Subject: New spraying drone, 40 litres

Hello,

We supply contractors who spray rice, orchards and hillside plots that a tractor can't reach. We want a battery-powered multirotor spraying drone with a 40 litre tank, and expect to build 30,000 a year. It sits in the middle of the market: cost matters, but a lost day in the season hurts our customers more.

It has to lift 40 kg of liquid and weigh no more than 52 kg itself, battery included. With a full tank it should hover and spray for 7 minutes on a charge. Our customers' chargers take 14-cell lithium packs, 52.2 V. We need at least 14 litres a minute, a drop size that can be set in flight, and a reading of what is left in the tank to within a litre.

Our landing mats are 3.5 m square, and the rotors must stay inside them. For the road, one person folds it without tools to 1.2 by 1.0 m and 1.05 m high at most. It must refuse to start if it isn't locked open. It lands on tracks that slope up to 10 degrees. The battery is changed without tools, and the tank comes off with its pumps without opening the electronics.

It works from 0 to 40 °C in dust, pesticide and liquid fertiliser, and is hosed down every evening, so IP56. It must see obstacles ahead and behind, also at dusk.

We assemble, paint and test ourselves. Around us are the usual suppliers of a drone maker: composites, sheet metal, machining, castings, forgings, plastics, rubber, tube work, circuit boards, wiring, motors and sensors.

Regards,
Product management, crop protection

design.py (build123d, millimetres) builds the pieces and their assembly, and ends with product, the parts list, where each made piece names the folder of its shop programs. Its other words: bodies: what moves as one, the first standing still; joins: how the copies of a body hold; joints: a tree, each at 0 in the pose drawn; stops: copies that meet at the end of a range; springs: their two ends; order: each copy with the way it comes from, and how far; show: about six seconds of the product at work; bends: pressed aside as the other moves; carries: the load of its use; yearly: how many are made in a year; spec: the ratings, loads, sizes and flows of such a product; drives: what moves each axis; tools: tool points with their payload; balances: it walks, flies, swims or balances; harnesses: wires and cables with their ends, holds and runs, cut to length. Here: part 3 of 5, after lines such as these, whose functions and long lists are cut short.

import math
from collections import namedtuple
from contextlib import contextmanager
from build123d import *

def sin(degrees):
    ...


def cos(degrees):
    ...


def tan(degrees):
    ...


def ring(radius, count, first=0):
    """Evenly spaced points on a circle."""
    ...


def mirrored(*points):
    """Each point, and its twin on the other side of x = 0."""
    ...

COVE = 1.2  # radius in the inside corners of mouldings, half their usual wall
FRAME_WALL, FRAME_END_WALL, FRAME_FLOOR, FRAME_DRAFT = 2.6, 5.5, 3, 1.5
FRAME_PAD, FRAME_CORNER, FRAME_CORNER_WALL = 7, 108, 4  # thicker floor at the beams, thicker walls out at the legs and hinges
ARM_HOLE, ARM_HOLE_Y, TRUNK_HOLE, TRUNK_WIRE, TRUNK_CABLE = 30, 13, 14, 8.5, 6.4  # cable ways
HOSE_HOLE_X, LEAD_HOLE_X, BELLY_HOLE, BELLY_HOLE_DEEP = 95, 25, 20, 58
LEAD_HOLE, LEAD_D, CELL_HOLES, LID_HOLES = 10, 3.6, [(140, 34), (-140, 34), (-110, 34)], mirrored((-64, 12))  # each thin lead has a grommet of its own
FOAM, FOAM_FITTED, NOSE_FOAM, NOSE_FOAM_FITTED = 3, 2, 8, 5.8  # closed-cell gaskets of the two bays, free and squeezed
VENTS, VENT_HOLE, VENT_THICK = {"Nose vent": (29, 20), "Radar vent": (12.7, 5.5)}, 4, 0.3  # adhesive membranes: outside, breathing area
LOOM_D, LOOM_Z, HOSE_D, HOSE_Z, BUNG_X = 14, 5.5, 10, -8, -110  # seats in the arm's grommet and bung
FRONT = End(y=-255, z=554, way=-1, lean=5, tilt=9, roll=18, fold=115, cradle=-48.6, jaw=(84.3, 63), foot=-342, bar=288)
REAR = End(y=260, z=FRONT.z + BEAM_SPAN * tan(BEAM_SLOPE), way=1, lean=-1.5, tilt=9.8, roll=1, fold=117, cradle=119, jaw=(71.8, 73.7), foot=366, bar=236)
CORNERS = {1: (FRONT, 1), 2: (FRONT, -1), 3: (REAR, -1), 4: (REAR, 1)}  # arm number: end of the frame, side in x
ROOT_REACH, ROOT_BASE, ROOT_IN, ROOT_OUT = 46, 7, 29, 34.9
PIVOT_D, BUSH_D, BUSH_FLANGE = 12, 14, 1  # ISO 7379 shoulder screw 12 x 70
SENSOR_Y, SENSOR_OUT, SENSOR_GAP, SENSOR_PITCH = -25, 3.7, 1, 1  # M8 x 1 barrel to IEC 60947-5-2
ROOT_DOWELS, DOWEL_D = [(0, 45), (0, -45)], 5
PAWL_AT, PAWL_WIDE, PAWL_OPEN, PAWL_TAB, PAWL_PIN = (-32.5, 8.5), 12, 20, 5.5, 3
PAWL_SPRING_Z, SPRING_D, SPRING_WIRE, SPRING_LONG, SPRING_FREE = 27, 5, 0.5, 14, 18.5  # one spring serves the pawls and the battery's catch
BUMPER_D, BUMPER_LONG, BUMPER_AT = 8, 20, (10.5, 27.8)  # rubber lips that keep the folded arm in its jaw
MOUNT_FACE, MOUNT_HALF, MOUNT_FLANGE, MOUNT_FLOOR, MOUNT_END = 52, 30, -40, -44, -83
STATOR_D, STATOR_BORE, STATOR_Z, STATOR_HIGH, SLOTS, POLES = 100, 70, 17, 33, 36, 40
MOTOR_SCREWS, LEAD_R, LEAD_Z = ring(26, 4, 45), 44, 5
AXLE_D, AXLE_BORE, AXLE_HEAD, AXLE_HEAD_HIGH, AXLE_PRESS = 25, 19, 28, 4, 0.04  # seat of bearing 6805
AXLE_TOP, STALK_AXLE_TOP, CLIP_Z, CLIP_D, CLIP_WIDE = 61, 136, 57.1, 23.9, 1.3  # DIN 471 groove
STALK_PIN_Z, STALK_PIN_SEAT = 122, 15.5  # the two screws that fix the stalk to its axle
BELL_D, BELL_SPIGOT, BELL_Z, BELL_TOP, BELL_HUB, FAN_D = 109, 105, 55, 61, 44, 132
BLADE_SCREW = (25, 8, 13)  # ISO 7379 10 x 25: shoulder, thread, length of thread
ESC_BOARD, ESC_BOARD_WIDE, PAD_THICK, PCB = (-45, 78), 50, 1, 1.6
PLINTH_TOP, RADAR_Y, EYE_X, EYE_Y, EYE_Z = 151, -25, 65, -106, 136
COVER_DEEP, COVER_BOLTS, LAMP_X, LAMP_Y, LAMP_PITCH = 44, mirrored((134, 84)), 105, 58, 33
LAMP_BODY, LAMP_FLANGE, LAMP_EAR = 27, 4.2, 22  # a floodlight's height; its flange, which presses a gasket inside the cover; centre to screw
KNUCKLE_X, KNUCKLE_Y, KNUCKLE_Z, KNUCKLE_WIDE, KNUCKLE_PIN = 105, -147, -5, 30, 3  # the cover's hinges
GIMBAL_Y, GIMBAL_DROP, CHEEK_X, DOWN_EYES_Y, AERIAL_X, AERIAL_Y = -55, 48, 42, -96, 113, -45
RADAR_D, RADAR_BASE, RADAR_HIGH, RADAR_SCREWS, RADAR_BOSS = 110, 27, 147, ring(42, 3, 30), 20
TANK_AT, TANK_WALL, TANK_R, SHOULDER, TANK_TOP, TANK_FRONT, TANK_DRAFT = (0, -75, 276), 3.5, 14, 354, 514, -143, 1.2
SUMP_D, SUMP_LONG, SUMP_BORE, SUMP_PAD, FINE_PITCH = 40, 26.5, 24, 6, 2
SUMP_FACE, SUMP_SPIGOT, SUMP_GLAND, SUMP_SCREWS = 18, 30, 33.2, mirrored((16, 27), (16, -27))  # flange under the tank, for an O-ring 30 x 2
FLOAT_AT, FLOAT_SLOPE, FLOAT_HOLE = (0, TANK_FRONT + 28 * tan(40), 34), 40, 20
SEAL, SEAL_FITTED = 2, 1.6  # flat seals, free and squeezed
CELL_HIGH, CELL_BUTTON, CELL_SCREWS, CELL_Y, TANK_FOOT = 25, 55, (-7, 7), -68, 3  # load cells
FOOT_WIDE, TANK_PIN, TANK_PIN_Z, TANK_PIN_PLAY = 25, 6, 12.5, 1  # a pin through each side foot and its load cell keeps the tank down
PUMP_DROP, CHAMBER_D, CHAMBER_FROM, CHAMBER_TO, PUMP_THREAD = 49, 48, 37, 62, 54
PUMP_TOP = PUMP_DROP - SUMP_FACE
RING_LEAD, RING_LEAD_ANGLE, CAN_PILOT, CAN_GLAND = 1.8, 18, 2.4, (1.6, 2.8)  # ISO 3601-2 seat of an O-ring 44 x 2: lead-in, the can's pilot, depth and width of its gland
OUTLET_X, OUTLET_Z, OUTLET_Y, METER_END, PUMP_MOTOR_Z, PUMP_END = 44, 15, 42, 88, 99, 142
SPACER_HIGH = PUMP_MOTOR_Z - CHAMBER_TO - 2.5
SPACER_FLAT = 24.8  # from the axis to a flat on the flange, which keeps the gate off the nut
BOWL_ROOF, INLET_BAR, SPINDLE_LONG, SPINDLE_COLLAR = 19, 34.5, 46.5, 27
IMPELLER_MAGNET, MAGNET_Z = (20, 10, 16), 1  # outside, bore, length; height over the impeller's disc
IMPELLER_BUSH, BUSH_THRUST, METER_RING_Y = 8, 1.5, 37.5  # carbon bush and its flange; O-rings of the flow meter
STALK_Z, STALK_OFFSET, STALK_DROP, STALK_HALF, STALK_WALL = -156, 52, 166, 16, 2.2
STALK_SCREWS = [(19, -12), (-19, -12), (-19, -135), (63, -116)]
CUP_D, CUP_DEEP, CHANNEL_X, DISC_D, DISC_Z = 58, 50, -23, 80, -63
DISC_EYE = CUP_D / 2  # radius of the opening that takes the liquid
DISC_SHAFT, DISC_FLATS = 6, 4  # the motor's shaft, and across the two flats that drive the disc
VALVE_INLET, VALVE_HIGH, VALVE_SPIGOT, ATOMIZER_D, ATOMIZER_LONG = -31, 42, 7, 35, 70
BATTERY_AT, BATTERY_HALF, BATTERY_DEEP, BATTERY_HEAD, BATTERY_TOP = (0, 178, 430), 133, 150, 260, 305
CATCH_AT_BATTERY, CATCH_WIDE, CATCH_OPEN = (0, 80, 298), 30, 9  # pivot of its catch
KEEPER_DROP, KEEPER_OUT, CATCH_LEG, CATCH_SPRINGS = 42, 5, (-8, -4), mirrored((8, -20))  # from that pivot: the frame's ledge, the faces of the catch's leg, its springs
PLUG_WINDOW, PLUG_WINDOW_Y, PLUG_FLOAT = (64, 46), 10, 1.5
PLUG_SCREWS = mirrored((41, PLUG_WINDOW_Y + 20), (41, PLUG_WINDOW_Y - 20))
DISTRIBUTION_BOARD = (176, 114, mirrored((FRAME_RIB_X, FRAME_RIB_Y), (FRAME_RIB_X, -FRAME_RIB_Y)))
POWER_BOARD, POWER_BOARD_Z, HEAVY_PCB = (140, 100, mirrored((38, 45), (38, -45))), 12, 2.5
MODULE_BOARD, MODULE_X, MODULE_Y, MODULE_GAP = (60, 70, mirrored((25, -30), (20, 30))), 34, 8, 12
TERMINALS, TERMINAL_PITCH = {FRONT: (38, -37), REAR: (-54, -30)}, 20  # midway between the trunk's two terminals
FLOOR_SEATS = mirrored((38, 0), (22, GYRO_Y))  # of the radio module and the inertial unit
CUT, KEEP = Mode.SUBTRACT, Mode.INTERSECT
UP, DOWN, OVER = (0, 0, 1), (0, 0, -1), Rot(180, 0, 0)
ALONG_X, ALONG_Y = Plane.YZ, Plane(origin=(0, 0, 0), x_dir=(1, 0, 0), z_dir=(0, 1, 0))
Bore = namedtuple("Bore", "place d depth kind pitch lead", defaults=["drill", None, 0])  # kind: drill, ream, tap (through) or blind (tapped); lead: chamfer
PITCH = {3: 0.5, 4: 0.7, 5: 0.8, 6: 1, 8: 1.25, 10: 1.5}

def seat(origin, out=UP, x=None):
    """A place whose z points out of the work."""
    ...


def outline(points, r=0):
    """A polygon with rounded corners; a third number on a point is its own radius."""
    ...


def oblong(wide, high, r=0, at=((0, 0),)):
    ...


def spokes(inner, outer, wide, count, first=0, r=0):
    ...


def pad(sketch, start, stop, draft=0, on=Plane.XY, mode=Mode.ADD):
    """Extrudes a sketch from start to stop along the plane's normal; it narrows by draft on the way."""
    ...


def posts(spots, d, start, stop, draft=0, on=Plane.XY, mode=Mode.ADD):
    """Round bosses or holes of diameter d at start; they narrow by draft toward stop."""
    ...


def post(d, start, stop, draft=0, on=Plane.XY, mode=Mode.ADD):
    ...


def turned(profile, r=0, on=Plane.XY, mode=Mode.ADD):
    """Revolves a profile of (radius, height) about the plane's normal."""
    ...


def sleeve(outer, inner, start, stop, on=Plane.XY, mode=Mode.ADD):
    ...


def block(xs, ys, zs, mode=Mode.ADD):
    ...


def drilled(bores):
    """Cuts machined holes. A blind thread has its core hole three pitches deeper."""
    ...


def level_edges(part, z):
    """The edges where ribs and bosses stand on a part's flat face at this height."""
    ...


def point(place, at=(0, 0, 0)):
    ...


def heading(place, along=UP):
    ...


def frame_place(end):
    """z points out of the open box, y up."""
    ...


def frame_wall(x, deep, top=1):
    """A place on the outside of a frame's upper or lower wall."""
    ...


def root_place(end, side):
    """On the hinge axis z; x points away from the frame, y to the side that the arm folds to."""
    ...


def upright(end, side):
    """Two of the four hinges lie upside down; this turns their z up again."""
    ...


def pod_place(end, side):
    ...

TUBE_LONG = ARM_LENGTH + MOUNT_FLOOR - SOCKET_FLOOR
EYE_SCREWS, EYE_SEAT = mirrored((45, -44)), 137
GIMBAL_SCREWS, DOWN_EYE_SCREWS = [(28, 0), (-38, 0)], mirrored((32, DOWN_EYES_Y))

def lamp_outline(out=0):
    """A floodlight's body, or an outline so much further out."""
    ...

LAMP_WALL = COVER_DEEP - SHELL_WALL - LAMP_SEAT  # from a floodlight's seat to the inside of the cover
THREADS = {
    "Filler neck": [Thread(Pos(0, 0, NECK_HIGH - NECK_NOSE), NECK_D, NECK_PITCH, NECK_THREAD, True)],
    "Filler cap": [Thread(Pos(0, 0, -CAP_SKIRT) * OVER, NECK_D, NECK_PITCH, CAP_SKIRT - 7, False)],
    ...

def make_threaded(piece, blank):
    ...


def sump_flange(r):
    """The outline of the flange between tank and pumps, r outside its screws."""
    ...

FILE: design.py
def pump_rooms():
    """The hollows of the pump body, each with the way that it opens: the socket for the tank, the bowl, and the two chambers."""
    s, r, gland, pilot = (SUMP_D - FINE_PITCH) / 2, CHAMBER_D / 2, SUMP_GLAND / 2, SUMP_SPIGOT / 2 + 0.15
    mouth = r + RING_LEAD * tan(RING_LEAD_ANGLE)
    chamber = [(0, 10), (8.8, 10), (9.1, CHAMBER_FROM - 2), (r - 0.3, CHAMBER_FROM, COVE), (r, CHAMBER_TO - RING_LEAD, 1), (mouth, CHAMBER_TO), (mouth, 130), (0, 130)]
    socket = [(0, BOWL_ROOF), (13, BOWL_ROOF), (13.1, PUMP_TOP - 9), (pilot, PUMP_TOP - 9, 0.4), (pilot + 0.03, PUMP_TOP - 6), (gland - 0.02, PUMP_TOP - 6, 0.4), (gland + 0.03, PUMP_TOP - 1.5),
              (gland + 0.7, PUMP_TOP + 1), (gland + 0.7, 130), (0, 130)]
    bowl = [(0, -BOWL_ROOF), (s - 0.4, -BOWL_ROOF, COVE), (s + 0.05, 22), (SUMP_D / 2 + 0.2, 22), (SUMP_D / 2 + 0.25, 25), (SUMP_D / 2 + 0.25, 130), (0, 130)]
    rooms = []
    for profile, way in ((socket, UP), (bowl, DOWN), (chamber, (1, 0, 0)), (chamber, (-1, 0, 0))):
        with BuildPart() as room:
            turned(profile, on=seat((0, 0, 0), way))
            if profile is chamber:  # a bar across the inlet keeps the spindle in its seat
                pad(oblong(30, 2), INLET_BAR, 9, -1, on=seat((0, 0, 0), way, UP), mode=CUT)
        rooms.append((room.part, way))
    return rooms


def blank_pump_body():
    """Strainer bowl under the tank, with a pump chamber on each side. Its flange is screwed to the sump's spud, and the strainer cap screws in, M40 x 2."""
    thread = PUMP_THREAD / 2
    outlets = mirrored((OUTLET_X, -OUTLET_Z))
    with BuildPart() as part:
        turned([(0, -24.4), (23, -24), (23, BOWL_ROOF + 1), (20, BOWL_ROOF + 4, COVE), (20, PUMP_TOP - 1), (0, PUMP_TOP - 1)])
        with BuildPart():
            for way in (1, -1):
                pad(oblong(44, 4.5, 0, [(0, PUMP_TOP - 2)]), 0, way * 40, 0.5, on=Plane.XZ)
            pad(sump_flange(6.5), 0, 40, mode=KEEP)
        fillet(part.edges(Select.NEW), COVE)
        for side in (1, -1):
            turned([(0, 0), (12, 0), (12, CHAMBER_FROM - 5, COVE), (thread, CHAMBER_FROM - 3, 3), (thread, CHAMBER_TO), (0, CHAMBER_TO)], on=seat((0, 0, 0), (side, 0, 0)))
            fillet(part.edges(Select.NEW), COVE)
        posts(outlets, 12, OUTLET_Y - 1.5, 0, -0.5, on=ALONG_Y)
        fillet(part.edges(Select.NEW), 1)
        posts(outlets, 12, OUTLET_Y - 1.5, OUTLET_Y, 20, on=ALONG_Y)
        posts([(0, -OUTLET_Z)], 8.4, OUTLET_Y - 8, 20, -1, on=ALONG_Y)
        add([room for room, _ in pump_rooms()], mode=CUT)
        posts(outlets, 8, OUTLET_Y, 5, 0.5, on=ALONG_Y, mode=CUT)
        posts([(0, -OUTLET_Z)], 3.4, OUTLET_Y - 8, 22.5, 0.5, on=ALONG_Y, mode=CUT)
    return part.part


def bores_pump_body():
    return [Bore(Pos(*spot, PUMP_TOP + 0.3), 4.5, 5) for spot in SUMP_SCREWS]


def make_pump_body():
    with BuildPart() as part:
        add(make_threaded("Pump body", blank_pump_body))
        drilled(bores_pump_body())
    return part.part


def blank_strainer_cap():
    with BuildPart() as part:
        turned([(SUMP_D / 2 - 0.12, 12), (SUMP_D / 2 + 0.02, 0, 0.6), (23.5, 0), (23.4, -3), (11, -3), (10.5, -13, 2), (0, -13), (0, -10.4), (8, -10.4, COVE),
                (8.4, 0, 3), (17.2, 0, COVE), (17.32, 12)])
        pad(spokes(9.5, 15, 2.4, 6, 0, 0.8), -3, -12, 1)
        fillet(level_edges(part, -3), COVE)
    return part.part


def make_pump_can():
    """The shell between the two magnets; it closes the chamber and holds the spindle, and its pilot pushes the O-ring past the lead-in. Its origin is the chamber's rim."""
    r = CHAMBER_D / 2
    gland, end = r - CAN_GLAND[0], -CAN_PILOT - CAN_GLAND[1]
    with BuildPart() as part:
        turned([(r + 1.6, 0), (r + 1.55, 2.5), (13.8, 2.5, 1), (13.6, 21, 2.6), (0, 21), (0, 19.4), (2.48, 19.4), (2.48, 14), (4.6, 14), (4.8, 19, 1), (12, 19, 1), (12.2, 0, 2.6),
                (gland - 1.8, 0, 1), (gland - 1.7, end), (gland, end, 0.3), (gland, -CAN_PILOT, 0.4), (r - 0.15, -CAN_PILOT), (r - 0.1, 0, 0.6)])
    return part.part


def make_impeller_magnet():
    outer, inner, long = IMPELLER_MAGNET
    with BuildPart() as part:  # its buried edges are round, and leave no notch in the impeller
        turned([(inner / 2, 0, 1), (outer / 2, 0, 1), (outer / 2, long), (inner / 2, long)])
    return part.part


def blank_impeller():
    """Its origin is the back of the disc; the magnet ring is moulded into the hub behind it, and the carbon bush is pressed in."""
    outer, _, long = IMPELLER_MAGNET
    top = MAGNET_Z + long
    with BuildPart() as part:
        post(44, 0, -2.4)
        pad(spokes(9, 19, 2, 6, 0, 0.6), -2.4, -21, 0.6)
        post(outer + 3, 0, top, 0.5)
        fillet(level_edges(part, 0) + level_edges(part, -2.4), 1)
        turned([(19.5, 0), (23, 0), (23, -4), (19.4, -4)], mode=CUT)
        add(Pos(0, 0, MAGNET_Z) * make_impeller_magnet(), mode=CUT)
        post(IMPELLER_BUSH - 1.5, -2.4, top, -0.5, mode=CUT)
    return part.part


def bores_impeller():
    return [Bore(Pos(0, 0, MAGNET_Z + IMPELLER_MAGNET[2]), IMPELLER_BUSH - 0.05, MAGNET_Z + IMPELLER_MAGNET[2] + 2.4, "ream")]


def make_impeller():
    with BuildPart() as part:
        add(blank_impeller())
        drilled(bores_impeller())
    return part.part


def blank_pump_spacer():
    """Carries the motor over the can. Its origin is the face on the can's flange."""
    top = SPACER_HIGH
    with BuildPart() as part:
        turned([(25.6, 0), (25.55, 3), (23, 3, 0.4), (22.6, top, COVE), (5, top), (5.1, top - 2.4), (20.3, top - 2.4, COVE), (20.7, 0)])
        posts(mirrored((12.5, 0)), 3.4, top, top - 3, -1, mode=CUT)
        pad(oblong(4, 20, 0, [(-SPACER_FLAT - 2, 0)]), 0, 3, -1, mode=CUT)
    return part.part


def bores_pump_spacer():
    # A way for the key to the drive magnet's set screw
    return [Bore(Pos(16, 0, 1.5) * SET_SCREW, 4, 4)]


def make_pump_spacer():
    with BuildPart() as part:
        add(blank_pump_spacer())
        drilled(bores_pump_spacer())
    return part.part


def blank_pump_nut():
    """The hand nut, M54 x 2, that holds spacer and can on the pump body. Its origin is the face that pulls."""
    r, core = PUMP_THREAD / 2, (PUMP_THREAD - FINE_PITCH) / 2
    with BuildPart() as part:
        turned([(core + 0.06, -14), (r + 2.9, -14), (r + 2.6, 2.8, 1.5), (23.3, 2.8), (23.4, 0), (core - 0.07, 0)])
        pad(spokes(r + 1.5, r + 5, 2.6, 12, 0, 0.8), -14, 0, 1)
    return part.part


def stalk_pin(side):
    return seat((0, side * STALK_PIN_SEAT, -STALK_PIN_Z - MOUNT_FACE - STALK_Z), (0, side, 0))

def stalk_skin(wall=0):
    """x points to the atomizer; the neck closes round the axle, the collar round the atomizer's flange."""
    w, low, r = wall, -STALK_DROP, CUP_D / 2
    side = outline([(w - 15.5, -29 - w), (21 - 0.7 * w, -29 - w), (78 - w, low + 8), (78 - w, low - 3.2 + w), (w - 15.5, low - 3.2 + w)], 4.5 - w)
    with BuildPart() as part:
        for way in (1, -1):
            pad(side, 0, way * (STALK_HALF - w), 3, on=Plane.XZ)
        fillet(part.edges().group_by(Axis.Y)[0] + part.edges().group_by(Axis.Y)[-1], 3.2 - w)
        if wall:
            turned([(0, 8), (AXLE_D / 2, 1), (AXLE_D / 2, -40), (0, -40)])
            turned([(0, low + 30), (9, low + 29), (r + 2.2, low + 12, COVE), (r + 2.2, low + 2.2, 1), (r, low + 2.1), (r, low + 0.1), (r + 2.2, low + 0.05, 0.3), (r + 2.2, low - 3, 0.6),
                    (r, low - 3.05, 0.6), (r, low - 7), (0, low - 21)], on=Pos(STALK_OFFSET, 0, 0))
        else:
            turned([(0, 0.3), (15, 0), (15, -40), (0, -40)])
            for way in (1, -1):
                post(9, 0, -3, -3, on=stalk_pin(way))
            turned([(0, low + 32.4), (10.4, low + 31), (r + 4.5, low + 13), (r + 4.5, low - 5.6), (0, low - 6.2)], on=Pos(STALK_OFFSET, 0, 0))
            fillet(part.edges(Select.NEW), COVE)
    return part.part


def make_stalk_half(side):
    """The half on this side of y = 0. Side 1 takes the heads of the screws."""
    half = Plane.XZ if side < 0 else ALONG_Y
    lugs = [(x, -side * z) for x, z in STALK_SCREWS]
    with BuildPart() as part:
        add(stalk_skin())
        split(bisect_by=half)
        posts(lugs, 9.4, 0, 4 if side > 0 else 9, 1, on=half)
        add(stalk_skin(STALK_WALL), mode=CUT)
        posts([(STALK_OFFSET + CHANNEL_X - 2, side * (STALK_DROP - SEAL_FITTED - VALVE_HIGH - 2.55))], 5, 4, STALK_HALF - 1, -0.5, on=half)  # holds the valve down on its seal
        post(3.4, 0, -5, -1, on=stalk_pin(side), mode=CUT)
        posts(lugs, 3.4 if side > 0 else 2.4, 0, 9, 0.5, on=half, mode=CUT)
    return part.part


def make_atomizer_housing():
    """A cup for the motor, with the liquid's channel moulded along its wall."""
    r, vents = CUP_D / 2, ring(ATOMIZER_D / 2 + 4, 6)
    with BuildPart() as part:
        turned([(r + 2, 0), (r + 1.95, -3, 0.5), (r, -3, 0.5), (r - 0.6, -CUP_DEEP, 2), (4, -CUP_DEEP), (4.1, 2.4 - CUP_DEEP), (r - 2.9, 2.4 - CUP_DEEP, COVE), (r - 2.3, 0)])
        posts([(CHANNEL_X, 0)], 9.6, 0, 1 - CUP_DEEP, -0.5)
        posts([(CHANNEL_X, 0)], 8.4, -CUP_DEEP, -CUP_DEEP - 5, 3)
        posts([(CHANNEL_X, 0)], 6.4, 0, -CUP_DEEP - 5, 0.5, mode=CUT)
        posts([(0, 9), (0, -9)], 3.4, -CUP_DEEP, 3 - CUP_DEEP, -1, mode=CUT)
        posts(vents[:3] + vents[4:], 5, -CUP_DEEP, 3 - CUP_DEEP, -1, mode=CUT)  # the disc draws cooling air down past the motor
    return part.part


def make_lower_disc():
    """The vaned disc; two flats in its hub take the shaft's torque."""
    with BuildPart() as part:
        post(DISC_D, 0, -2, 2)
        post(10, 0, 5, 1)
        pad(spokes(DISC_EYE, DISC_D / 2 - 5, 1.4, 18), 0, 3, 2)
        pad(spokes(DISC_EYE - 4, DISC_EYE + 0.3, 1.8, 6), 0, 5, 2)  # they centre the upper disc
        with BuildPart(mode=CUT):
            post(DISC_SHAFT + 0.05, -2, 5)
            pad(oblong(DISC_FLATS + 0.05, 2 * DISC_SHAFT), -2, 5, mode=KEEP)
    return part.part


def make_upper_disc():
    """The second layer: an open eye for the liquid, and a ring of teeth that breaks up the drops."""
    r = DISC_D / 2
    with BuildPart() as part:
        turned([(r, 0), (r - 0.1, 1.8), (DISC_EYE + 2.4, 1.8, 1), (DISC_EYE + 1.8, 8), (DISC_EYE, 8), (DISC_EYE + 0.4, 0)])
        pad(spokes(r - 3, r - 0.6, 1.6, 48), 0, -2.6, 2)
    return part.part


def blank_gimbal_bracket():
    """A hood under the nose, with a cheek for the tilt motor."""
    with BuildPart() as part:
        pad(oblong(92, 46, 6), 0, -20, 1)
        pad(oblong(87, 41, 3.5), -2.4, -21, -0.5, mode=CUT)
        fillet(part.faces().filter_by(Plane.XY).sort_by(Axis.Z)[-2].edges(), COVE)
        with BuildPart():
            pad(outline([(-17, -1), (-15.5, -GIMBAL_DROP - 15, 14), (15.5, -GIMBAL_DROP - 15, 14), (17, -1)]), 0, 50, on=ALONG_X)
            cheek = [(CHEEK_X - 3, 0), (CHEEK_X - 3, -2.4), (CHEEK_X - 0.3, -2.4, COVE), (CHEEK_X + 0.35, -70), (CHEEK_X + 2.8, -70), (CHEEK_X + 3.6, 0)]
            pad(outline(cheek), -30, 30, on=Plane.XZ, mode=KEEP)
        posts(GIMBAL_SCREWS, 3.3, 0, -3, -1, mode=CUT)
    return part.part


def bores_gimbal_bracket():
    return [Bore(seat((CHEEK_X + 3.1, y, -GIMBAL_DROP), (1, 0, 0)), d, 4) for y, d in ((8, 3.4), (-8, 3.4), (0, 7))]


def make_gimbal_bracket():
    with BuildPart() as part:
        add(blank_gimbal_bracket())
        drilled(bores_gimbal_bracket())
    return part.part


# ---- Boards, bare


PLUG_BLADES = mirrored(*((8 + 5.5 * k, -22) for k in range(4)))
DATA_BLADES = mirrored((2.6, -22))  # the battery reports charge, current and temperature by CAN
PLUG_TAILS = [(x, y) for x, _ in PLUG_BLADES for y in (-5.5, 0, 5.5)]
TERMINAL_WIDE, TERMINAL_HIGH, TERMINAL_HOLE, TERMINAL_PINS = 13, 7, 1.5, [(2.54 * i, 2.54 * k) for i in range(-2, 3) for k in range(-2, 3)]


def make_board(wide, high, holes, sockets=(), thick=PCB):
    with BuildPart() as part:
        pad(oblong(wide, high), 0, thick)
        posts(holes, 3.2, 0, thick, mode=CUT)
        for socket in sockets:
            if socket.kind == "M5":
                posts(TERMINAL_PINS, TERMINAL_HOLE, 0, thick, on=Pos(socket.x, socket.y), mode=CUT)
    return part.part


STANDOFF_HOLES = [(side * MODULE_X + x, MODULE_Y + y) for side in (1, -1) for x, y in MODULE_BOARD[2]]


def make_distribution_board():
    return make_board(*DISTRIBUTION_BOARD[:2], DISTRIBUTION_BOARD[2] + STANDOFF_HOLES, SOCKETS["Distribution board"].values(), HEAVY_PCB)


def make_power_board():
    return make_board(*POWER_BOARD[:2], POWER_BOARD[2] + PLUG_TAILS, SOCKETS["Power board"].values(), HEAVY_PCB)


def make_terminal_guard():
    # Walls between and beside the trunk's two lugs: they keep the poles apart and the lugs from turning. Its floor fits round the terminals
    poles = [(0, side * TERMINAL_PITCH / 2) for side in (1, -1)]
    with BuildPart() as part:
        pad(oblong(25, 2 * TERMINAL_PITCH - 0.8, 1.5, [(3.7, 0)]), 0, 1.6, 0.6)
        pad(oblong(24, 1.8, 0.5, [(3.7, side * (TERMINAL_PITCH - 1.6)) for side in (1, -1)]), 1.6, 16, 0.6)
        pad(oblong(24, 2.6, 0.5, [(3.7, 0)]), 1.6, 21, 0.6)
        pad(oblong(TERMINAL_WIDE + 0.6, TERMINAL_WIDE + 0.6, 0.3, poles), 0, 1.6, -1, mode=CUT)
    return part.part


def make_controller_board():
    with BuildPart() as part:
        block(ESC_BOARD, (-ESC_BOARD_WIDE / 2, ESC_BOARD_WIDE / 2), (0, PCB))
    return part.part


# ---- Standard parts

CAP_HEAD, BUTTON_HEAD = {3: 5.5, 4: 7, 5: 8.5, 6: 10}, {3: 5.7, 4: 7.6, 5: 9.5}
LOCKNUT = {4: (7, 3.2, 5), 6: (10, 5.2, 7), 10: (16, 8.4, 11.4)}  # across flats, height of the hexagon, whole height


def hexagon(flats):
    return outline(ring(flats / 2 / cos(30), 6))


def make_screw(kind, d, long):
    with BuildPart() as part:
        if kind == "Cap":
            r, high = CAP_HEAD[d] / 2, d
            head = [(r, 0), (r, 0.9 * d), (0.9 * r, d)]
        elif kind == "Button":
            r, high = BUTTON_HEAD[d] / 2, 0.55 * d
            head = [(r, 0), (r, 0.08 * d), (0.9 * r, 0.22 * d), (0.42 * r, high)]
        else:
            r, high = 0.95 * d, 0.83 * d
            head = [(r, 0), (r, 0.48 * d), (0.65 * r, high)]
        tip = [(0.1 * d, -long), (d / 2, 0.8 * d - long)] if kind == "Tapping" else [(0.39 * d, -long), (d / 2, 0.11 * d - long)]
        turned([(0, -long), *tip, (d / 2, 0), *head, (0, high)])
        pad(hexagon(0.62 * d), high / 2, high, mode=CUT)
    return part.part


def make_shoulder_screw(d, long, thread, thread_long):
    with BuildPart() as part:
        r, high = d / 2 + 3, d - 3
        turned([(0, -long - thread_long), (thread / 2, -long - thread_long), (thread / 2, -long), (d / 2 - 0.02, -long), (d / 2 - 0.02, 0), (r, 0), (r, high, 1), (0, high)])
        pad(hexagon(d / 2), high / 2, high, mode=CUT)
    return part.part


def make_set_screw(d, long):
    with BuildPart() as part:
        turned([(0, -long), (d / 3, -long), (d / 2, d / 6 - long), (d / 2, 0), (0, 0)])
        pad(hexagon(d / 2), 0, -2, mode=CUT)
    return part.part


def make_locknut(d):
    flats, nut, high = LOCKNUT[d]
    with BuildPart() as part:
        pad(hexagon(flats), 0, nut)
        post(0.94 * flats, nut, high, 20)
        post(d, 0, high, mode=CUT)
    return part.part


def make_ring(outer, inner, high):
    """Washers, flat seals, inserts, magnets and the rings of bearings."""
    with BuildPart() as part:
        sleeve(outer, inner, 0, high)
    return part.part


def make_pin(d, long, lead=0.6):
    with BuildPart() as part:
        post(d, 0, long)
        chamfer(part.edges().filter_by(GeomType.CIRCLE), lead)
    return part.part


def make_roll_pin(d, long):
    with BuildPart() as part:
        turned([(0.3 * d, 0), (0.42 * d, 0), (d / 2, 0.6), (d / 2, long - 0.6), (0.42 * d, long), (0.3 * d, long)])
        block((-0.15, 0.15), (0, d), (0, long), CUT)
    return part.part


def make_tank_pin():
    """A ball lock pin; its balls are drawn as a bead."""
    r, grip = TANK_PIN / 2, FOOT_WIDE
    with BuildPart() as part:
        turned([(0, -grip - 5), (r - 1, -grip - 5), (r, -grip - 3), (r, -grip - 2), (r + 0.55, -grip - 1.2), (r + 0.55, -grip - 0.3), (r, -grip), (r, 0), (5, 0), (4, 8), (7, 11), (7, 13), (2.5, 13), (2.5, 16), (0, 16)])
    return part.part


def make_o_ring(bore, cord):
    with BuildPart() as part:
        Torus((bore + cord) / 2, cord / 2)
    return part.part


def make_hinge_bush():
    with BuildPart() as part:
        sleeve(20, PIVOT_D + 0.04, 0, BUSH_FLANGE)
        sleeve(BUSH_D + 0.04, PIVOT_D + 0.04, -6, 0)
        chamfer(part.edges().group_by(Axis.Z)[0] + part.edges().group_by(Axis.Z)[-1], 0.4)
    return part.part


def make_circlip():
    with BuildPart() as part:
        posts([(-0.6, 0)], CLIP_D + 5, 0, 1.2)
        pad(oblong(5, 11, 2, [(CLIP_D / 2 + 2, 0)]), 0, 1.2)
        post(CLIP_D, 0, 2, mode=CUT)
        block((0, 20), (-1, 1), (0, 2), CUT)
    return part.part


def make_grommet(d, bore, wall, lip=2.5, barb=0.8):
    """Pushed into a hole of diameter d; its barb springs out behind the wall."""
    r = d / 2 + 0.3
    tail = [(r, -wall), (d / 2 + barb, -wall), (d / 2 - 0.2, -wall - 2), (bore / 2, -wall - 2, 0.6)] if barb else [(r, -wall), (bore / 2, -wall, 0.6)]
    with BuildPart() as part:
        turned([(bore / 2, 2, 0.8), (d / 2 + lip, 2, 0.8), (d / 2 + lip, 0), (r, 0), *tail])
    return part.part


def make_vent(name):
    with BuildPart() as part:
        post(VENTS[name][0], 0, VENT_THICK)
    return part.part


def make_umbrella_valve():
    with BuildPart() as part:
        turned([(0, -2), (4, -2), (11, -0.6), (11, 0), (2, 0), (2, 3), (2.7, 3), (1.5, 5), (0, 5)])
    return part.part


def make_axle_plug():
    r = AXLE_BORE / 2
    with BuildPart() as part:
        turned([(0, 2), (r + 2, 2, 0.8), (r + 2, 0), (r + 0.3, 0), (r + 0.3, -7, 0.8), (r - 2, -7), (r - 2, 0), (0, 0)])
    return part.part


def make_standoff():
    with BuildPart() as part:
        pad(hexagon(5.5), 0, MODULE_GAP)
        post(3, 0, MODULE_GAP, mode=CUT)
    return part.part


# ---- Bought units


def make_stator():
    """A laminated stack with a coil on each tooth."""
    r, low, high = STATOR_D / 2, STATOR_Z, STATOR_Z + STATOR_HIGH
    with BuildPart() as part:
        sleeve(STATOR_D, STATOR_BORE, low, high)
        pad(spokes(r - 8, r + 1, 1.8, SLOTS, 180 / SLOTS), low, high, mode=CUT)
        pad(spokes(r - 11, r - 2, 5.2, SLOTS), low - 4, high + 3.5)
        pad(oblong(20, 8, 3.5, [(0, LEAD_R)]), LEAD_Z, low - 3)  # boot of the three leads
    return part.part


def make_magnet_ring():
    with BuildPart() as part:
        sleeve(BELL_SPIGOT, STATOR_D + 1.2, STATOR_Z, STATOR_Z + STATOR_HIGH)
        pad(spokes(STATOR_D / 2, BELL_SPIGOT / 2 - 0.2, 1.2, POLES), STATOR_Z, STATOR_Z + STATOR_HIGH, mode=CUT)
        sleeve(BELL_D, BELL_SPIGOT, STATOR_Z - 2, BELL_Z)
    return part.part


def make_thermal_pad():
    with BuildPart() as part:
        block((-30, 58), (-24, 24), (0, PAD_THICK))
    return part.part


def make_lock_sensor():
    with BuildPart() as part:
        post(8, 0, -22)
        post(5, -22, -26)
    return part.part


def make_load_cell():
    with BuildPart() as part:
        block((-13, CELL_BUTTON + 9), (-8, 8), (4, 21))
        block((-13, 13), (-8, 8), (0, 4))
        pad(oblong(26, 11, 5.4, [(31, 12.5)]), -9, 9, on=Plane.XZ, mode=CUT)
        turned([(0, 21), (8, 21), (8, CELL_HIGH, 0.5), (0, CELL_HIGH)], on=Pos(CELL_BUTTON, 0, 0))
        posts([(x, 0) for x in CELL_SCREWS], 4.5, 0, 21, mode=CUT)
        posts([(CELL_BUTTON, TANK_PIN_Z)], TANK_PIN + 2 * TANK_PIN_PLAY, -9, 9, on=Plane.XZ, mode=CUT)  # the pin stays clear while the tank is weighed
    return part.part


def make_battery_plug():
    """In the rear frame's coordinates: its flange is screwed to the floor, and its tapered blades stand up into the battery."""
    flange = FRAME_FLOOR + FOAM_FITTED
    with BuildPart() as part:
        for blades, wide, top in ((PLUG_BLADES, 14, 31), (DATA_BLADES, 6, 27)):
            pad(oblong(1.5, wide, 0, blades), -11, 2 - top, on=Plane.XZ)
            pad(oblong(1.5, wide, 0, blades), 2 - top, -top, 15, on=Plane.XZ)
        pad(oblong(60, 22, 2), -32, POWER_BOARD_Z)
        pad(oblong(92, PLUG_WINDOW[1] + 11, 5, [(0, PLUG_WINDOW_Y)]), flange, flange + 3)
        posts(PLUG_SCREWS, 7.6, FRAME_FLOOR, flange + 4)
        posts(PLUG_SCREWS, 4, FRAME_FLOOR, flange + 4, mode=CUT)
    return part.part


SOCKET_Z = REAR.z + 11.5 - BATTERY_AT[2]  # underside of the battery's socket


def make_battery_socket():
    """It floats in the battery's pocket, and the funnels of its slots find the blades."""
    with BuildPart() as part:
        block((-30, 30), (BATTERY_DEEP / 2 - 26, BATTERY_DEEP / 2 - 4), (SOCKET_Z, SOCKET_Z + 26))
        for blades, wide in ((PLUG_BLADES, 15), (DATA_BLADES, 7)):
            slots = oblong(1.5, wide, 0, [(x, REAR.y + z - BATTERY_AT[1]) for x, z in blades])
            pad(slots, SOCKET_Z, SOCKET_Z + 22, mode=CUT)
            pad(slots, SOCKET_Z + 2.5, SOCKET_Z, -25, mode=CUT)
    return part.part


def make_battery():
    back, top, (_, y, z), half = BATTERY_DEEP / 2, BATTERY_TOP, CATCH_AT_BATTERY, CATCH_WIDE / 2 + 0.3
    stop = y + CATCH_LEG[0] * cos(CATCH_OPEN) - (KEEPER_DROP + 12.8) * sin(CATCH_OPEN)  # where the open catch meets the pack
    with BuildPart() as part:
        pad(oblong(2 * BATTERY_HALF, BATTERY_DEEP, 12), 0, BATTERY_HEAD)
        pad(oblong(2 * BATTERY_HALF + 26, BATTERY_DEEP, 14), BATTERY_HEAD, top)
        chamfer(part.edges().group_by(Axis.Z)[-1], 7)
        pad(oblong(2 * BATTERY_HALF + 8, 30.6, 2), 20, BATTERY_HEAD)
        pad(oblong(3, 34, 0, mirrored(*((52 + 7 * k, -42) for k in range(11)))), top - 3, top, mode=CUT)
        pad(oblong(150, 40, 8, [(0, 44)]), top, top + 8, 20)
        pad(oblong(CATCH_WIDE + 10, 18, 3, [(0, y - 4)]), z - 6, top + 2)
        block((-half, half), (y + CATCH_LEG[0] - 7, y + 9), (z - KEEPER_DROP - 8, top + 9), CUT)
        block((-half, half), (stop, y), (z - KEEPER_DROP - 16, z - 30), CUT)
        block((-half, half), (y - 17, y), (z + 5.5, top + 9), CUT)
        posts([(x, z + up) for x, up in CATCH_SPRINGS], SPRING_D + 1, SPRING_LONG - y - CATCH_LEG[0], -y, on=Plane.XZ, mode=CUT)
        posts([(y, z)], PAWL_PIN - 0.05, -30, 30, on=ALONG_X, mode=CUT)
        posts([(40, 42)], 14, top + 8, top + 10)
        pad(outline([(-112, top), (-75, top + 36, 60), (75, top + 36, 60), (112, top), (98, top), (70, top + 27, 50), (-70, top + 27, 50), (-98, top)]), -12, 12, on=Plane.XZ)
        block((-33, 33), (back - 28, back), (0, SOCKET_Z), CUT)
        block((-30 - PLUG_FLOAT, 30 + PLUG_FLOAT), (back - 26 - PLUG_FLOAT, back - 4 + PLUG_FLOAT), (SOCKET_Z, SOCKET_Z + 26), CUT)
    return part.part


def make_radar_module():
    """The radar's motor and electronics, on a foot that screws into the base."""
    with BuildPart() as part:
        post(96, 0, 3)
        post(46, 3, 20)
        post(12.06, 5, 20, mode=CUT)
        posts(RADAR_SCREWS, 4.5, 0, 3, mode=CUT)
    return part.part


def make_radar_array():
    """The antenna panel, which turns all round on that motor."""
    with BuildPart() as part:
        turned([(0, 5.1), (6, 5.1), (6, 20.3), (22, 20.3), (22, 24), (0, 24)])
        pad(oblong(84, 16, 2), 24, 115)
    return part.part


def lens_barrel(d, long, on):
    turned([(0, 0), (d / 2, 0), (d / 2, long), (d / 2 - 2, long), (d / 4, long - 2.5), (0, long - 1.5)], on=on)


def make_front_eyes():
    """In the nose hood's coordinates."""
    with BuildPart() as part:
        pad(oblong(2 * EYE_X + 18, 18, 8, [(0, EYE_Z)]), 72, 86, on=Plane.XZ)
        for x in (EYE_X, -EYE_X):
            lens_barrel(16.8, 19, seat((x, -86, EYE_Z), (0, -1, 0)))
        pad(oblong(14, 38, 2, [(x, y - 12) for x, y in EYE_SCREWS]), EYE_SEAT - 2, EYE_SEAT)
        posts(EYE_SCREWS, 3.3, EYE_SEAT - 2, EYE_SEAT, mode=CUT)
    return part.part


def make_down_eyes():
    with BuildPart() as part:
        pad(oblong(150, 30, 14), 0, -10, 12)
        for x in (55, -55):
            lens_barrel(16, 4, seat((x, 0, -10), DOWN))
        post(LEAD_HOLE + 4, 0, -7, mode=CUT)  # well of the lead
        posts([(x, 0) for x, _ in DOWN_EYE_SCREWS], 3.3, 0, -10, mode=CUT)
        posts([(x, 0) for x, _ in DOWN_EYE_SCREWS], 7, -2, -10, mode=CUT)
    return part.part


def make_camera():
    """About its tilt axis, x, with the tilt motor's bell."""
    with BuildPart() as part:
        pad(oblong(40, 40, 12), -32, 18, on=ALONG_X)
        chamfer(part.faces().filter_by(Axis.X).edges(), 2)
        lens_barrel(22, 4, seat((-7, -19.5, 0), (0, -1, 0)))
        turned([(0, 17), (14, 17), (14, CHEEK_X - 10.3), (5.03, CHEEK_X - 10.3), (5.03, CHEEK_X - 19.1), (0, CHEEK_X - 19.1)], on=ALONG_X)
        post(6, 12, CHEEK_X, on=ALONG_X, mode=CUT)
    return part.part


def make_small_motor(d, long, screws, shaft):
    """The fixed part of a brushless motor: its face is z = 0, with two M3 holes."""
    with BuildPart() as part:
        turned([(0, 0), (d / 2, 0), (d / 2, long, 3), (0, long)])
        post(shaft + 0.06, 0, long - 5, mode=CUT)
        posts(mirrored((screws / 2, 0)), 3, 0, 7, mode=CUT)
    return part.part


def make_tilt_stator():
    with BuildPart() as part:
        post(28, 0, 10)
        post(10, 10, 19)
        post(6, 0, 19, mode=CUT)
        posts(mirrored((8, 0)), 3, 0, 7, mode=CUT)
    return part.part


def make_atomizer_rotor():
    """From the motor's face down: two flats for the disc, a shoulder for the nut, M4 thread."""
    hub, r = DISC_Z + CUP_DEEP - 2.4, DISC_SHAFT / 2
    with BuildPart() as part:
        turned([(0, 27), (r, 27), (r, hub - 2), (2, hub - 2), (2, hub - 8), (0, hub - 8)])
        pad(oblong(r, 3 * r, 0, mirrored(((DISC_FLATS + r) / 2, 0))), hub - 2, hub + 5, mode=CUT)
    return part.part


SET_SCREW = Pos(7, 0, 25) * Location(ALONG_X)  # in the drive magnet's hub


def make_pump_rotor():
    """The motor's shaft, with a flat for the set screw."""
    with BuildPart() as part:
        add(make_pin(5, 52))
        block((2, 3), (-3, 3), (0, 10), CUT)
    return part.part


def make_impeller_bush():
    """It runs on the ceramic spindle, and its flange on the spindle's collar."""
    with BuildPart() as part:
        sleeve(IMPELLER_BUSH, 5.06, -2.4, MAGNET_Z + IMPELLER_MAGNET[2])
        sleeve(11, 5.06, -2.4 - BUSH_THRUST, -2.4)
    return part.part


def make_pump_spindle():
    """Its collar takes the impeller's thrust."""
    with BuildPart() as part:
        add(make_pin(5, SPINDLE_LONG))
        post(10, SPINDLE_COLLAR, SPINDLE_COLLAR + 2)
    return part.part


def make_drive_magnet():
    with BuildPart() as part:
        turned([(14.8, 0), (19, 0), (19, 22), (7, 22), (7, 28), (2.51, 28), (2.51, 18.5), (14.8, 18.5)])
        drilled([Bore(SET_SCREW, 3, 6, "tap")])
    return part.part


def make_strainer():
    # A mesh basket in a plastic cage; the mesh is left out
    with BuildPart() as part:
        turned([(0, 0), (17.23, 0, 1.5), (17.28, 5), (16.5, 5), (16.5, 44.2), (14.5, 44.2), (14.5, 1.5), (0, 1.5)])
        pad(spokes(10, 18, 9, 8), 12, 40, mode=CUT)
    return part.part


def make_flow_meter():
    """In the pump body's coordinates; its two sockets push onto the outlets with O-rings, and its screw lies in line between them."""
    outlets = mirrored((OUTLET_X, -OUTLET_Z))
    with BuildPart() as part:
        pad(oblong(116, 34, 10, [(0, -9)]), OUTLET_Y - 8, OUTLET_Y + 32, on=ALONG_Y)
        posts(outlets, 13, OUTLET_Y + 32, METER_END, on=ALONG_Y)
        posts(outlets, 12.4, OUTLET_Y - 8, OUTLET_Y + 0.5, on=ALONG_Y, mode=CUT)
        posts(outlets, 15.2, METER_RING_Y - 1.35, METER_RING_Y + 1.35, on=ALONG_Y, mode=CUT)
        posts(outlets, 7.5, OUTLET_Y, METER_END, on=ALONG_Y, mode=CUT)
        posts([(0, -OUTLET_Z)], 4.5, 0, METER_END, on=ALONG_Y, mode=CUT)
        posts([(0, -OUTLET_Z)], 10, OUTLET_Y - 5, METER_END, on=ALONG_Y, mode=CUT)
    return part.part


def make_float_switch():
    with BuildPart() as part:
        turned([(0, 9), (5, 9), (6, 5), (12, 5, 1.5), (12, 2), (7.8, 2), (7.8, -5.5), (8.3, -5.5), (7.4, -12), (3, -13), (3, -20), (7.5, -21), (7.5, -55, 3), (0, -55)])
    return part.part


def make_tank_socket():
    """A round panel socket: flange at z = 0, thread M20 x 1 behind it."""
    with BuildPart() as part:
        turned([(0, 13), (6.5, 13), (6.5, 14), (8.5, 14), (8.5, 3), (12.5, 3), (12.5, 0), (10, 0), (10, -8), (0, -8)])
    return part.part


def make_valve():
    """It stands on the atomizer's channel; the hose comes down onto its inlet."""
    with BuildPart() as part:
        pad(oblong(43, 20, 3, [(VALVE_INLET / 2 - 1, 0)]), 0, 15)
        posts([(-6, 0)], 20, 15, VALVE_HIGH)
        posts([(VALVE_INLET, 0)], 12, 15, 26)
        post(6.1, 0, -VALVE_SPIGOT)
        with BuildPart(mode=CUT):
            post(5, -VALVE_SPIGOT, 8)
            post(7, VALVE_INLET - 3, 3, on=Pos(0, 0, 8) * Location(ALONG_X))
            posts([(VALVE_INLET, 0)], 6, 8, 26)
    return part.part


def make_floodlight():
    with BuildPart() as part:
        pad(lamp_outline(), -8, 12)
        pad(lamp_outline(LAMP_FLANGE), LAMP_WALL - FOAM_FITTED - 2, LAMP_WALL - FOAM_FITTED)
        pad(oblong(12, 2 * LAMP_EAR + 10, 4), -2, 0)
        for x in (LAMP_PITCH / 2, -LAMP_PITCH / 2):
            turned([(0, 12), (11, 12), (9, 15, 4), (0, 16)], on=Pos(x, 0, 0))
        posts([(0, LAMP_EAR), (0, -LAMP_EAR)], 3.3, -2, 0, mode=CUT)
    return part.part


def make_aerial():
    with BuildPart() as part:
        turned([(0, 9), (4, 9), (4, 0), (7, 0), (6, -18), (5, -20), (4.5, -104, 3), (0, -104)])
    return part.part


def make_thin_nut(d=8, flats=13):
    with BuildPart() as part:
        pad(hexagon(flats), 0, 4)
        post(d, 0, 4, mode=CUT)
    return part.part


def make_satellite_antenna():
    with BuildPart() as part:
        turned([(0, 0), (22, 0), (21, 26, 5), (0, 27)])
        posts(mirrored((15, 0)), 3, 0, 7, mode=CUT)
    return part.part


def make_inertial_unit():
    with BuildPart() as part:
        pad(oblong(52, 24, 4), 0, 2)
        pad(oblong(34, 24, 2), 2, 20)
        posts([(x, 0) for x, y in FLOOR_SEATS if y], 3.4, 0, 2, mode=CUT)
    return part.part


def make_radio_module():
    with BuildPart() as part:
        pad(oblong(88, 50, 4), 0, 2)
        pad(oblong(64, 50, 2), 2, 14)
        pad(oblong(2, 46, 0, [(6 * k, 0) for k in range(-4, 5)]), 14, 19)
        posts(mirrored((38, 0)), 3.4, 0, 2, mode=CUT)
    return part.part


# ---- Pieces: material and finish of what is made, catalogue name and mass of what is bought

DIE_CAST, NYLON = "aluminium A380", "PA6-GF30"
BLACK, BLACK_METAL, GREY, WHITE = "#1d1f22 plastic", "#202226 paint", "#868c92 plastic", "#e4e6e2 plastic"
BLADES = {(1, 1): "Upper blade CCW", (1, -1): "Upper blade CW", (-1, 1): "Lower blade CCW", (-1, -1): "Lower blade CW"}
SPARS = {1: "Blade spar CCW", -1: "Blade spar CW"}
TUBES = {1: "Front left arm tube", 2: "Front right arm tube", 3: "Rear right arm tube", 4: "Rear left arm tube"}
CRADLES = {FRONT: "Front arm cradle", REAR: "Rear arm cradle"}
TRUNK_GROMMETS = {"plus": "Power trunk grommet", "minus": "Power trunk grommet", "signals": "Signal trunk grommet"}
GROMMETS = {"Hose grommet": (BELLY_HOLE, HOSE_D, FRAME_WALL), "Lead grommet": (LEAD_HOLE, LEAD_D, FRAME_WALL), "Float grommet": (FLOAT_HOLE, 15.2, TANK_WALL),
            "Power trunk grommet": (TRUNK_HOLE, TRUNK_WIRE, FRAME_PAD, 0.7, 0), "Signal trunk grommet": (TRUNK_HOLE, TRUNK_CABLE, FRAME_PAD, 0.7, 0)}
PIECES = {}


def made(material, finish, *names, folder=None):
    for name in names:
        PIECES[name] = {"folder": folder or name.lower().replace(" ", "_"), "material": material, "finish": finish}


def bought(name, what, finish=None, grams=None, material=None, **more):
    PIECES[name] = {key: value for key, value in dict(bought=what, finish=finish, grams=grams, material=material, **more).items() if value}


def thread(male, d, start, stop, pitch=None):
    return {"male": male, "d": d, "pitch": pitch or PITCH[d], "from": list(start), "to": list(stop)}


def tapped_pair(x):
    return [thread(False, 3, (side * x, 0, 0), (side * x, 0, 7)) for side in (1, -1)]


made(DIE_CAST, BLACK_METAL, "Front frame", "Rear frame", "Hinge root", "Arm socket", "Latch lever", "Leg socket A", "Leg socket B",
     "Motor mount", "Motor base", "Motor bell", "Blade clamp", "Controller housing")
made(DIE_CAST, "#45484e paint", "Radar base")
made("aluminium 6063-T6", BLACK_METAL, "Side beam")
made("aluminium 6061-T6", BLACK_METAL, "Landing hoop", "Front crossbar", "Rear crossbar")
made("stainless steel 420", "stainless steel", "Motor axle", "Stalk axle")
made(NYLON, WHITE, *BLADES.values(), *SPARS.values())
made(NYLON, BLACK, *CRADLES.values(), "Load cell pad", "Battery guide", "Crossbar tee", "Fan cover", "Controller saddle", "Radar hanger", "Radar collar",
     "Gimbal bracket", "Stalk front half", "Stalk rear half", "Pump spacer", "Pump nut", "Lock collar", "Safety pawl", "Battery catch", "Tail lid")
made("stainless steel 304", "stainless steel", "Catch spring")
made("ASA", "#2b2e32 plastic", "Pod shell")
made("ASA", GREY, "Nose hood", "Nose belly", "Nose cover", "Tail hood", "Tail belly", "Radome")
made("ASA", "#3d4247 plastic", "Rear radome", folder="radome")
made("PC", "#d8402c plastic", "Red lamp lens", folder="lamp_lens")
made("PC", "clear", "Lamp lens")
made("HDPE", "#bcc1c1 plastic", "Tank", "Filler neck", "Sump spud", "Tank foot")
made("PP", BLACK, "Filler cap")
made("rubber EPDM", "black rubber", "Arm grommet", "Tube bung")
made("foam", "black rubber", "Plug gasket", "Lid gasket", "Nose gasket", "Belly gasket", "Cover gasket", "Lamp gasket", "Radar gasket")  # closed-cell EPDM, self-adhesive
made("PBT-GF30 V0", BLACK, "Terminal guard")
made("PP-GF30", BLACK, "Pump body", "Strainer cap", "Pump can", "Impeller", "Atomizer housing")
made("PP-GF30", "#1f4650 plastic", "Lower disc", "Upper disc")
made("FR4", "green plastic", "Controller board", "Distribution board", "Power board", "Avionics board", "Spray board")

for piece, threads in THREADS.items():
    PIECES[piece]["threads"] = [thread(male, d, point(place), point(place, (0, 0, -long)), pitch) for place, d, pitch, long, male in threads]

MOTOR = "frameless outrunner motor 10033, 36 slots 40 poles, 48 rpm/V, 52 V 4000 W, sensorless"
PUMP_MOTOR = "brushless motor 4643 with driver and Hall sensors, reversible by its speed signal, 52 V 120 W, IP67"
ATOMIZER_MOTOR = "brushless motor 3570 with driver, Hall sensors and shaft seal, 52 V 380 W, IP67"
GIMBAL_CAMERA = "pilot's camera 12 MP on a gimbal motor 2824 with driver and magnetic encoder, serial video, 12 V 5 W"
COUPLING = "magnetic coupling 20/38, 0.3 N m, inner ring sealed in PTFE"
BATTERY = "lithium battery 14S 52.2 V 30 Ah with protection, thermistor, fuse, power switch, CAN gauge and floating socket"
RADAR = "rotating phased-array radar 24 GHz with motor and rotary coupler, CAN, 12 V 12 W"
bought("Motor stator", MOTOR, "copper", 720)
bought("Motor magnet ring", MOTOR, BLACK_METAL, 300)
bought("Bearing inner ring", "BEARING 6805")
bought("Bearing outer ring", "BEARING 6805")
bought("Bearing spacer", "spacer tube 25.2 x 28.5 x 25", "aluminium", 9, "aluminium 6061-T6")
bought("Circlip", "circlip DIN 471 25 x 1.2", "stainless steel", 2, "stainless spring steel 301", flexible=True)
bought("Blade screw", "shoulder screw ISO 7379 10 x 25 M8, zinc flake, thread lock", "zinc steel", 30, "alloy steel 42CrMo4",
       threads=[thread(True, BLADE_SCREW[1], (0, 0, -BLADE_SCREW[0]), (0, 0, -BLADE_SCREW[0] - BLADE_SCREW[2]))])
bought("Blade washer", "PTFE thrust washer 10.2 x 30 x 0.8", BLACK, 1, "PTFE")
bought("Blade spring washer", "DIN137 M10", "stainless steel")  # bowed to fill its pocket; it is drawn flat
bought("Hinge bolt", "shoulder screw ISO 7379 12 x 70 M10, zinc flake", "zinc steel", 86, "alloy steel 42CrMo4", threads=[thread(True, 10, (0, 0, -70), (0, 0, -86))])
bought("Hinge bush", "flanged plain bearing 12 x 14 x 7, PTFE-lined", "bronze", 3, "phosphor bronze")
bought("Catch pin", "hardened dowel pin ISO 8734 8 x 70, stainless C1", "stainless steel", 27, "stainless steel 420")
bought("Root dowel", f"ISO2338 {DOWEL_D}x12", "stainless steel")
bought("Pawl pin", f"ISO2338 {PAWL_PIN}x20", "stainless steel")
bought("Hinge pin", f"ISO2338 {KNUCKLE_PIN}x40", "stainless steel")
bought("Roll pin", f"slotted spring pin ISO 8752 {PAWL_PIN} x 40", "stainless steel", 1.3, "stainless spring steel 301")
bought("Tank pin", f"ball lock pin {TANK_PIN} x {FOOT_WIDE}", "stainless steel", 14, "stainless steel 303")
bought("Hook set screw, nylon patch", "ISO4026 M5x8", "zinc steel")
bought("Cradle bumper", f"rubber cord {BUMPER_D} x {BUMPER_LONG}, 60 Shore A", "black rubber", material="rubber EPDM")
bought("Hose blank", f"rubber cord {HOSE_D} x 10, 60 Shore A", "black rubber", material="rubber EPDM")
bought("Wave washer", "DIN137 M6", "stainless steel")  # 1.6 high when free and pressed into WAVE_GAP; it is drawn flat
bought("Cover insert", "INSERT M4x4")
bought("Thin nut", "ISO4035 M8x1", "stainless steel")
bought("Standoff", "hexagon standoff M3 x 12, female", "brass", 2, "brass C360", threads=[thread(False, 3, (0, 0, 0), (0, 0, MODULE_GAP))])
for size in LOCKNUT:
    bought(f"Locknut M{size}", f"ISO10511 M{size}", "stainless steel")
for tube in TUBES.values():
    bought(tube, f"carbon fibre tube 50 x 46 x {TUBE_LONG}, drilled", "#26272a plastic", 300, "carbon fibre")
for grommet, sizes in GROMMETS.items():
    bought(grommet, "push-in grommet, hole {}, bore {}, wall {}".format(*sizes), "black rubber", material="rubber FKM" if grommet == "Float grommet" else "rubber EPDM")
for vent, sizes in VENTS.items():
    bought(vent, "stick-on vent {} / {}, oleophobic ePTFE membrane on a PET backing with an adhesive ring, IP67".format(*sizes), "white plastic", 0.1, "PET")
bought("Axle plug", f"blanking plug for a {AXLE_BORE} hole", "black rubber", material="rubber EPDM")
bought("Thermal pad", "adhesive thermal pad 88 x 48 x 1, 6 W/mK", "grey rubber", 12, "silicone")
bought("Lock sensor", "inductive proximity sensor M8 x 1, factor 1 (2 mm on aluminium), 12 V, NPN, IP68", "stainless steel", 8,
       threads=[thread(True, 8, (0, 0, 0), (0, 0, -22), SENSOR_PITCH)])

bought("Load cell", "single-point load cell 50 kg, 350 ohm, IP67", "aluminium", 50)
bought("Battery", BATTERY, "#4a4e54 plastic", 11900)
bought("Battery socket", BATTERY, BLACK, 100)
bought("Battery plug", "flanged blade connector, 8 power and 2 data poles, 60 V 300 A, for boards", BLACK, 130,
       threads=[thread(False, 4, (*spot, FRAME_FLOOR), (*spot, FRAME_FLOOR + FOAM_FITTED + 4)) for spot in PLUG_SCREWS])
bought("Radar module", RADAR, "aluminium", 140)
bought("Radar array", RADAR, "aluminium", 120)
bought("Front binocular camera", "stereo depth camera, 130 base, CAN, 12 V 3 W", BLACK, 60)
bought("Downward binocular camera", "stereo depth camera, 110 base, CAN, 12 V 3 W", BLACK, 55)
bought("Camera", GIMBAL_CAMERA, BLACK, 78)
bought("Tilt motor stator", GIMBAL_CAMERA, BLACK_METAL, 22, threads=tapped_pair(8))
bought("Floodlight", "twin LED lamp 12 V 10 W, IP67", "#fff3c4 plastic", 40)
bought("Aerial", "rod antenna 2.4/5.8 GHz, M8 x 1 bulkhead", BLACK, 16, threads=[thread(True, 8, (0, 0, 9), (0, 0, 0), SENSOR_PITCH)])
bought("Satellite antenna", "RTK GNSS antenna with receiver and compass, CAN, 12 V 1 W", GREY, 45, threads=tapped_pair(15))
bought("Radio module", "video and control radio 2.4/5.8 GHz, CAN, 12 V 8 W", "aluminium", 80)
bought("Inertial unit", "twin gyro and accelerometer on gel dampers, CAN, 12 V 1 W", "aluminium", 40)
bought("Pump motor", PUMP_MOTOR, BLACK_METAL, 220, threads=tapped_pair(12.5))
bought("Pump motor rotor", PUMP_MOTOR, "stainless steel", 8)
bought("Drive magnet", COUPLING, "zinc steel", 70, threads=[thread(False, 3, point(SET_SCREW), point(SET_SCREW, (0, 0, -5)))])
bought("Set screw, nylon patch", "ISO4026 M3x5", "stainless steel")
bought("Impeller magnet", COUPLING, BLACK, 22)
bought("Pump spindle", f"ceramic pump shaft 5 x {SPINDLE_LONG} with thrust collar", "white plastic", 4, "ceramic")
bought("Impeller bush", "flanged carbon-graphite bush 5 x 8 x 21", BLACK, 1.3)
bought("Pump O-ring", "ORING 44x2", material="rubber FKM")
bought("Sump seal", f"ORING {SUMP_SPIGOT}x2", material="rubber FKM")
bought("Strainer seal", "flat seal 46 x 40 x 1.5, FKM", "black rubber", 1, "rubber FKM")
bought("Meter seal", "ORING 12x2", material="rubber FKM")
bought("Cap seal", "flat seal 104.5 x 97 x 2, FKM", "black rubber", 6, "rubber FKM")
bought("Valve seal", "flat seal 9.5 x 6.2 x 2, FKM", "black rubber", 0.2, "rubber FKM")
bought("Umbrella valve", "umbrella valve 22, FKM", "black rubber", 1, "rubber FKM")
bought("Tank socket", "panel socket M17, 12 poles, 250 V, IP67", "zinc steel", 22, threads=[thread(True, BELLY_HOLE, (0, 0, 0), (0, 0, -8), 1)])
bought("Socket nut", "panel nut M20 x 1", "zinc steel", 6, "brass C360", threads=[thread(False, BELLY_HOLE, (0, 0, 0), (0, 0, 4), 1)])
bought("Strainer", "strainer basket 33 x 44, 50 mesh", "stainless steel", 8, "stainless steel 316")
bought("Flow meter", "two-channel electromagnetic flow meter, 2 x 12 L/min, 12 V 1 W", BLACK, 170)
bought("Float switch", "float switch with a barbed stem 15.6", BLACK, 14, "PP")
bought("Spray valve", "solenoid valve 2/2, normally shut, FKM, 12 V 4 W", BLACK, 65)
bought("Atomizer motor", ATOMIZER_MOTOR, "aluminium", 300, threads=tapped_pair(9))
bought("Atomizer motor rotor", ATOMIZER_MOTOR, "stainless steel", 9, threads=[thread(True, 4, (0, 0, DISC_Z + CUP_DEEP - 4.4), (0, 0, DISC_Z + CUP_DEEP - 10.4))])

# ---- Assembly: each copy is placed, given to its body and entered in the order of assembly at once

PLACES, BODIES, JOINS, ORDER = {}, {}, [], []
JOINTS, STOPS, DRIVES, SPRINGS = [], [], [], []
bench = {"body": "frame", "steps": ORDER}


def copy_of(piece, place, body=None):
    PLACES.setdefault(piece, []).append(place)
    name = f"{piece}-{len(PLACES[piece])}"
    BODIES.setdefault(body or bench["body"], []).append(name)
    return name


def step(names, way, travel):
    bench["steps"].append({"put": names, "from": list(way), "travel": travel})


def put(piece, place, way=UP, travel=80, **joins):
    """Fits one copy, which comes along its own direction way. Each further word joins it to another copy."""
    name = copy_of(piece, place)
    step([name], heading(place, way), travel)
    JOINS.extend([name, other, how] for how, other in joins.items())
    return name


def put_all(piece, places, travel=20):
    names = [copy_of(piece, place) for place in places]
    step(names, heading(places[0]), travel)
    return names


def screws(kind, d, long, places, well=0):
    """Stainless screws; those in metal threads are locked by a nylon patch."""
    piece = f"{kind} screw {d}x{long}" if kind == "Tapping" else f"{kind} screw M{d}x{long}, nylon patch"
    bought(piece, {"Cap": "ISO4762 M", "Button": "ISO7380 M", "Tapping": "TAPPING "}[kind] + f"{d}x{long}", "stainless steel")
    return put_all(piece, places, long + 3 + well)


def spots(place, points, z=0, turn=Location()):
    return [place * Pos(*p, z) * turn for p in points]


@contextmanager
def group(name, way, travel, first=None):
    """What is built aside, and then fitted as one; first is a short move off its place, before it leaves along the way."""
    steps = bench["steps"] = []
    yield
    bench["steps"] = ORDER
    ORDER.append({"group": name, "steps": steps})
    if first:
        ORDER.append({"put": [f"@{name}"], "path": [list(first), list(Vector(way) * travel)]})
    else:
        step([f"@{name}"], way, travel)


@contextmanager
def moving(name, place=None, kind="hinge", **more):
    """What is fitted inside belongs to this body; with a place, it is jointed to the present one about that z."""
    parent, bench["body"] = bench["body"], name
    if place:
        JOINTS.append({"name": name, "type": kind, "on": parent, "moves": name, "at": list(place.position), "axis": list(heading(place)), **more})
    yield
    bench["body"] = parent


def spring(place, presses):
    """A catch spring, which stands on the present body and presses that one along the place's z."""
    name = put("Catch spring", place, travel=20)
    SPRINGS.append({"copy": name, "from": [bench["body"], list(point(place))], "to": [presses, list(point(place, (0, 0, SPRING_LONG)))]})


def drive(joint, fixed, turning, rated, peak, rpm):
    DRIVES.append({"joint": joint, "by": [fixed, turning], "rated": rated, "peak": peak, "speed": 6 * rpm})


FRAMES = {FRONT: "Front frame-1", REAR: "Rear frame-1"}
GLANDS = {}


def gland(name, piece, place, **join):
    """The grommet that seals a cable's way and grips the cable."""
    GLANDS[name] = put(piece, place, travel=10, **join), place


def grommet_place(end, side):
    """On the inside of the frame's end wall; z points out along the arm, y up."""
    return root_place(end, side) * Pos(-ROOT_REACH - FRAME_END_WALL, ARM_HOLE_Y, 0) * upright(end, side) * Location(ALONG_X)


def bung_place(arm):
    return pod_place(*CORNERS[arm]) * Pos(BUNG_X, 0, 0) * Location(ALONG_X)


def belly_hole(x):
    """In the underside of the rear frame; z points down."""
    return frame_place(REAR) * frame_wall(-x, BELLY_HOLE_DEEP, -1)
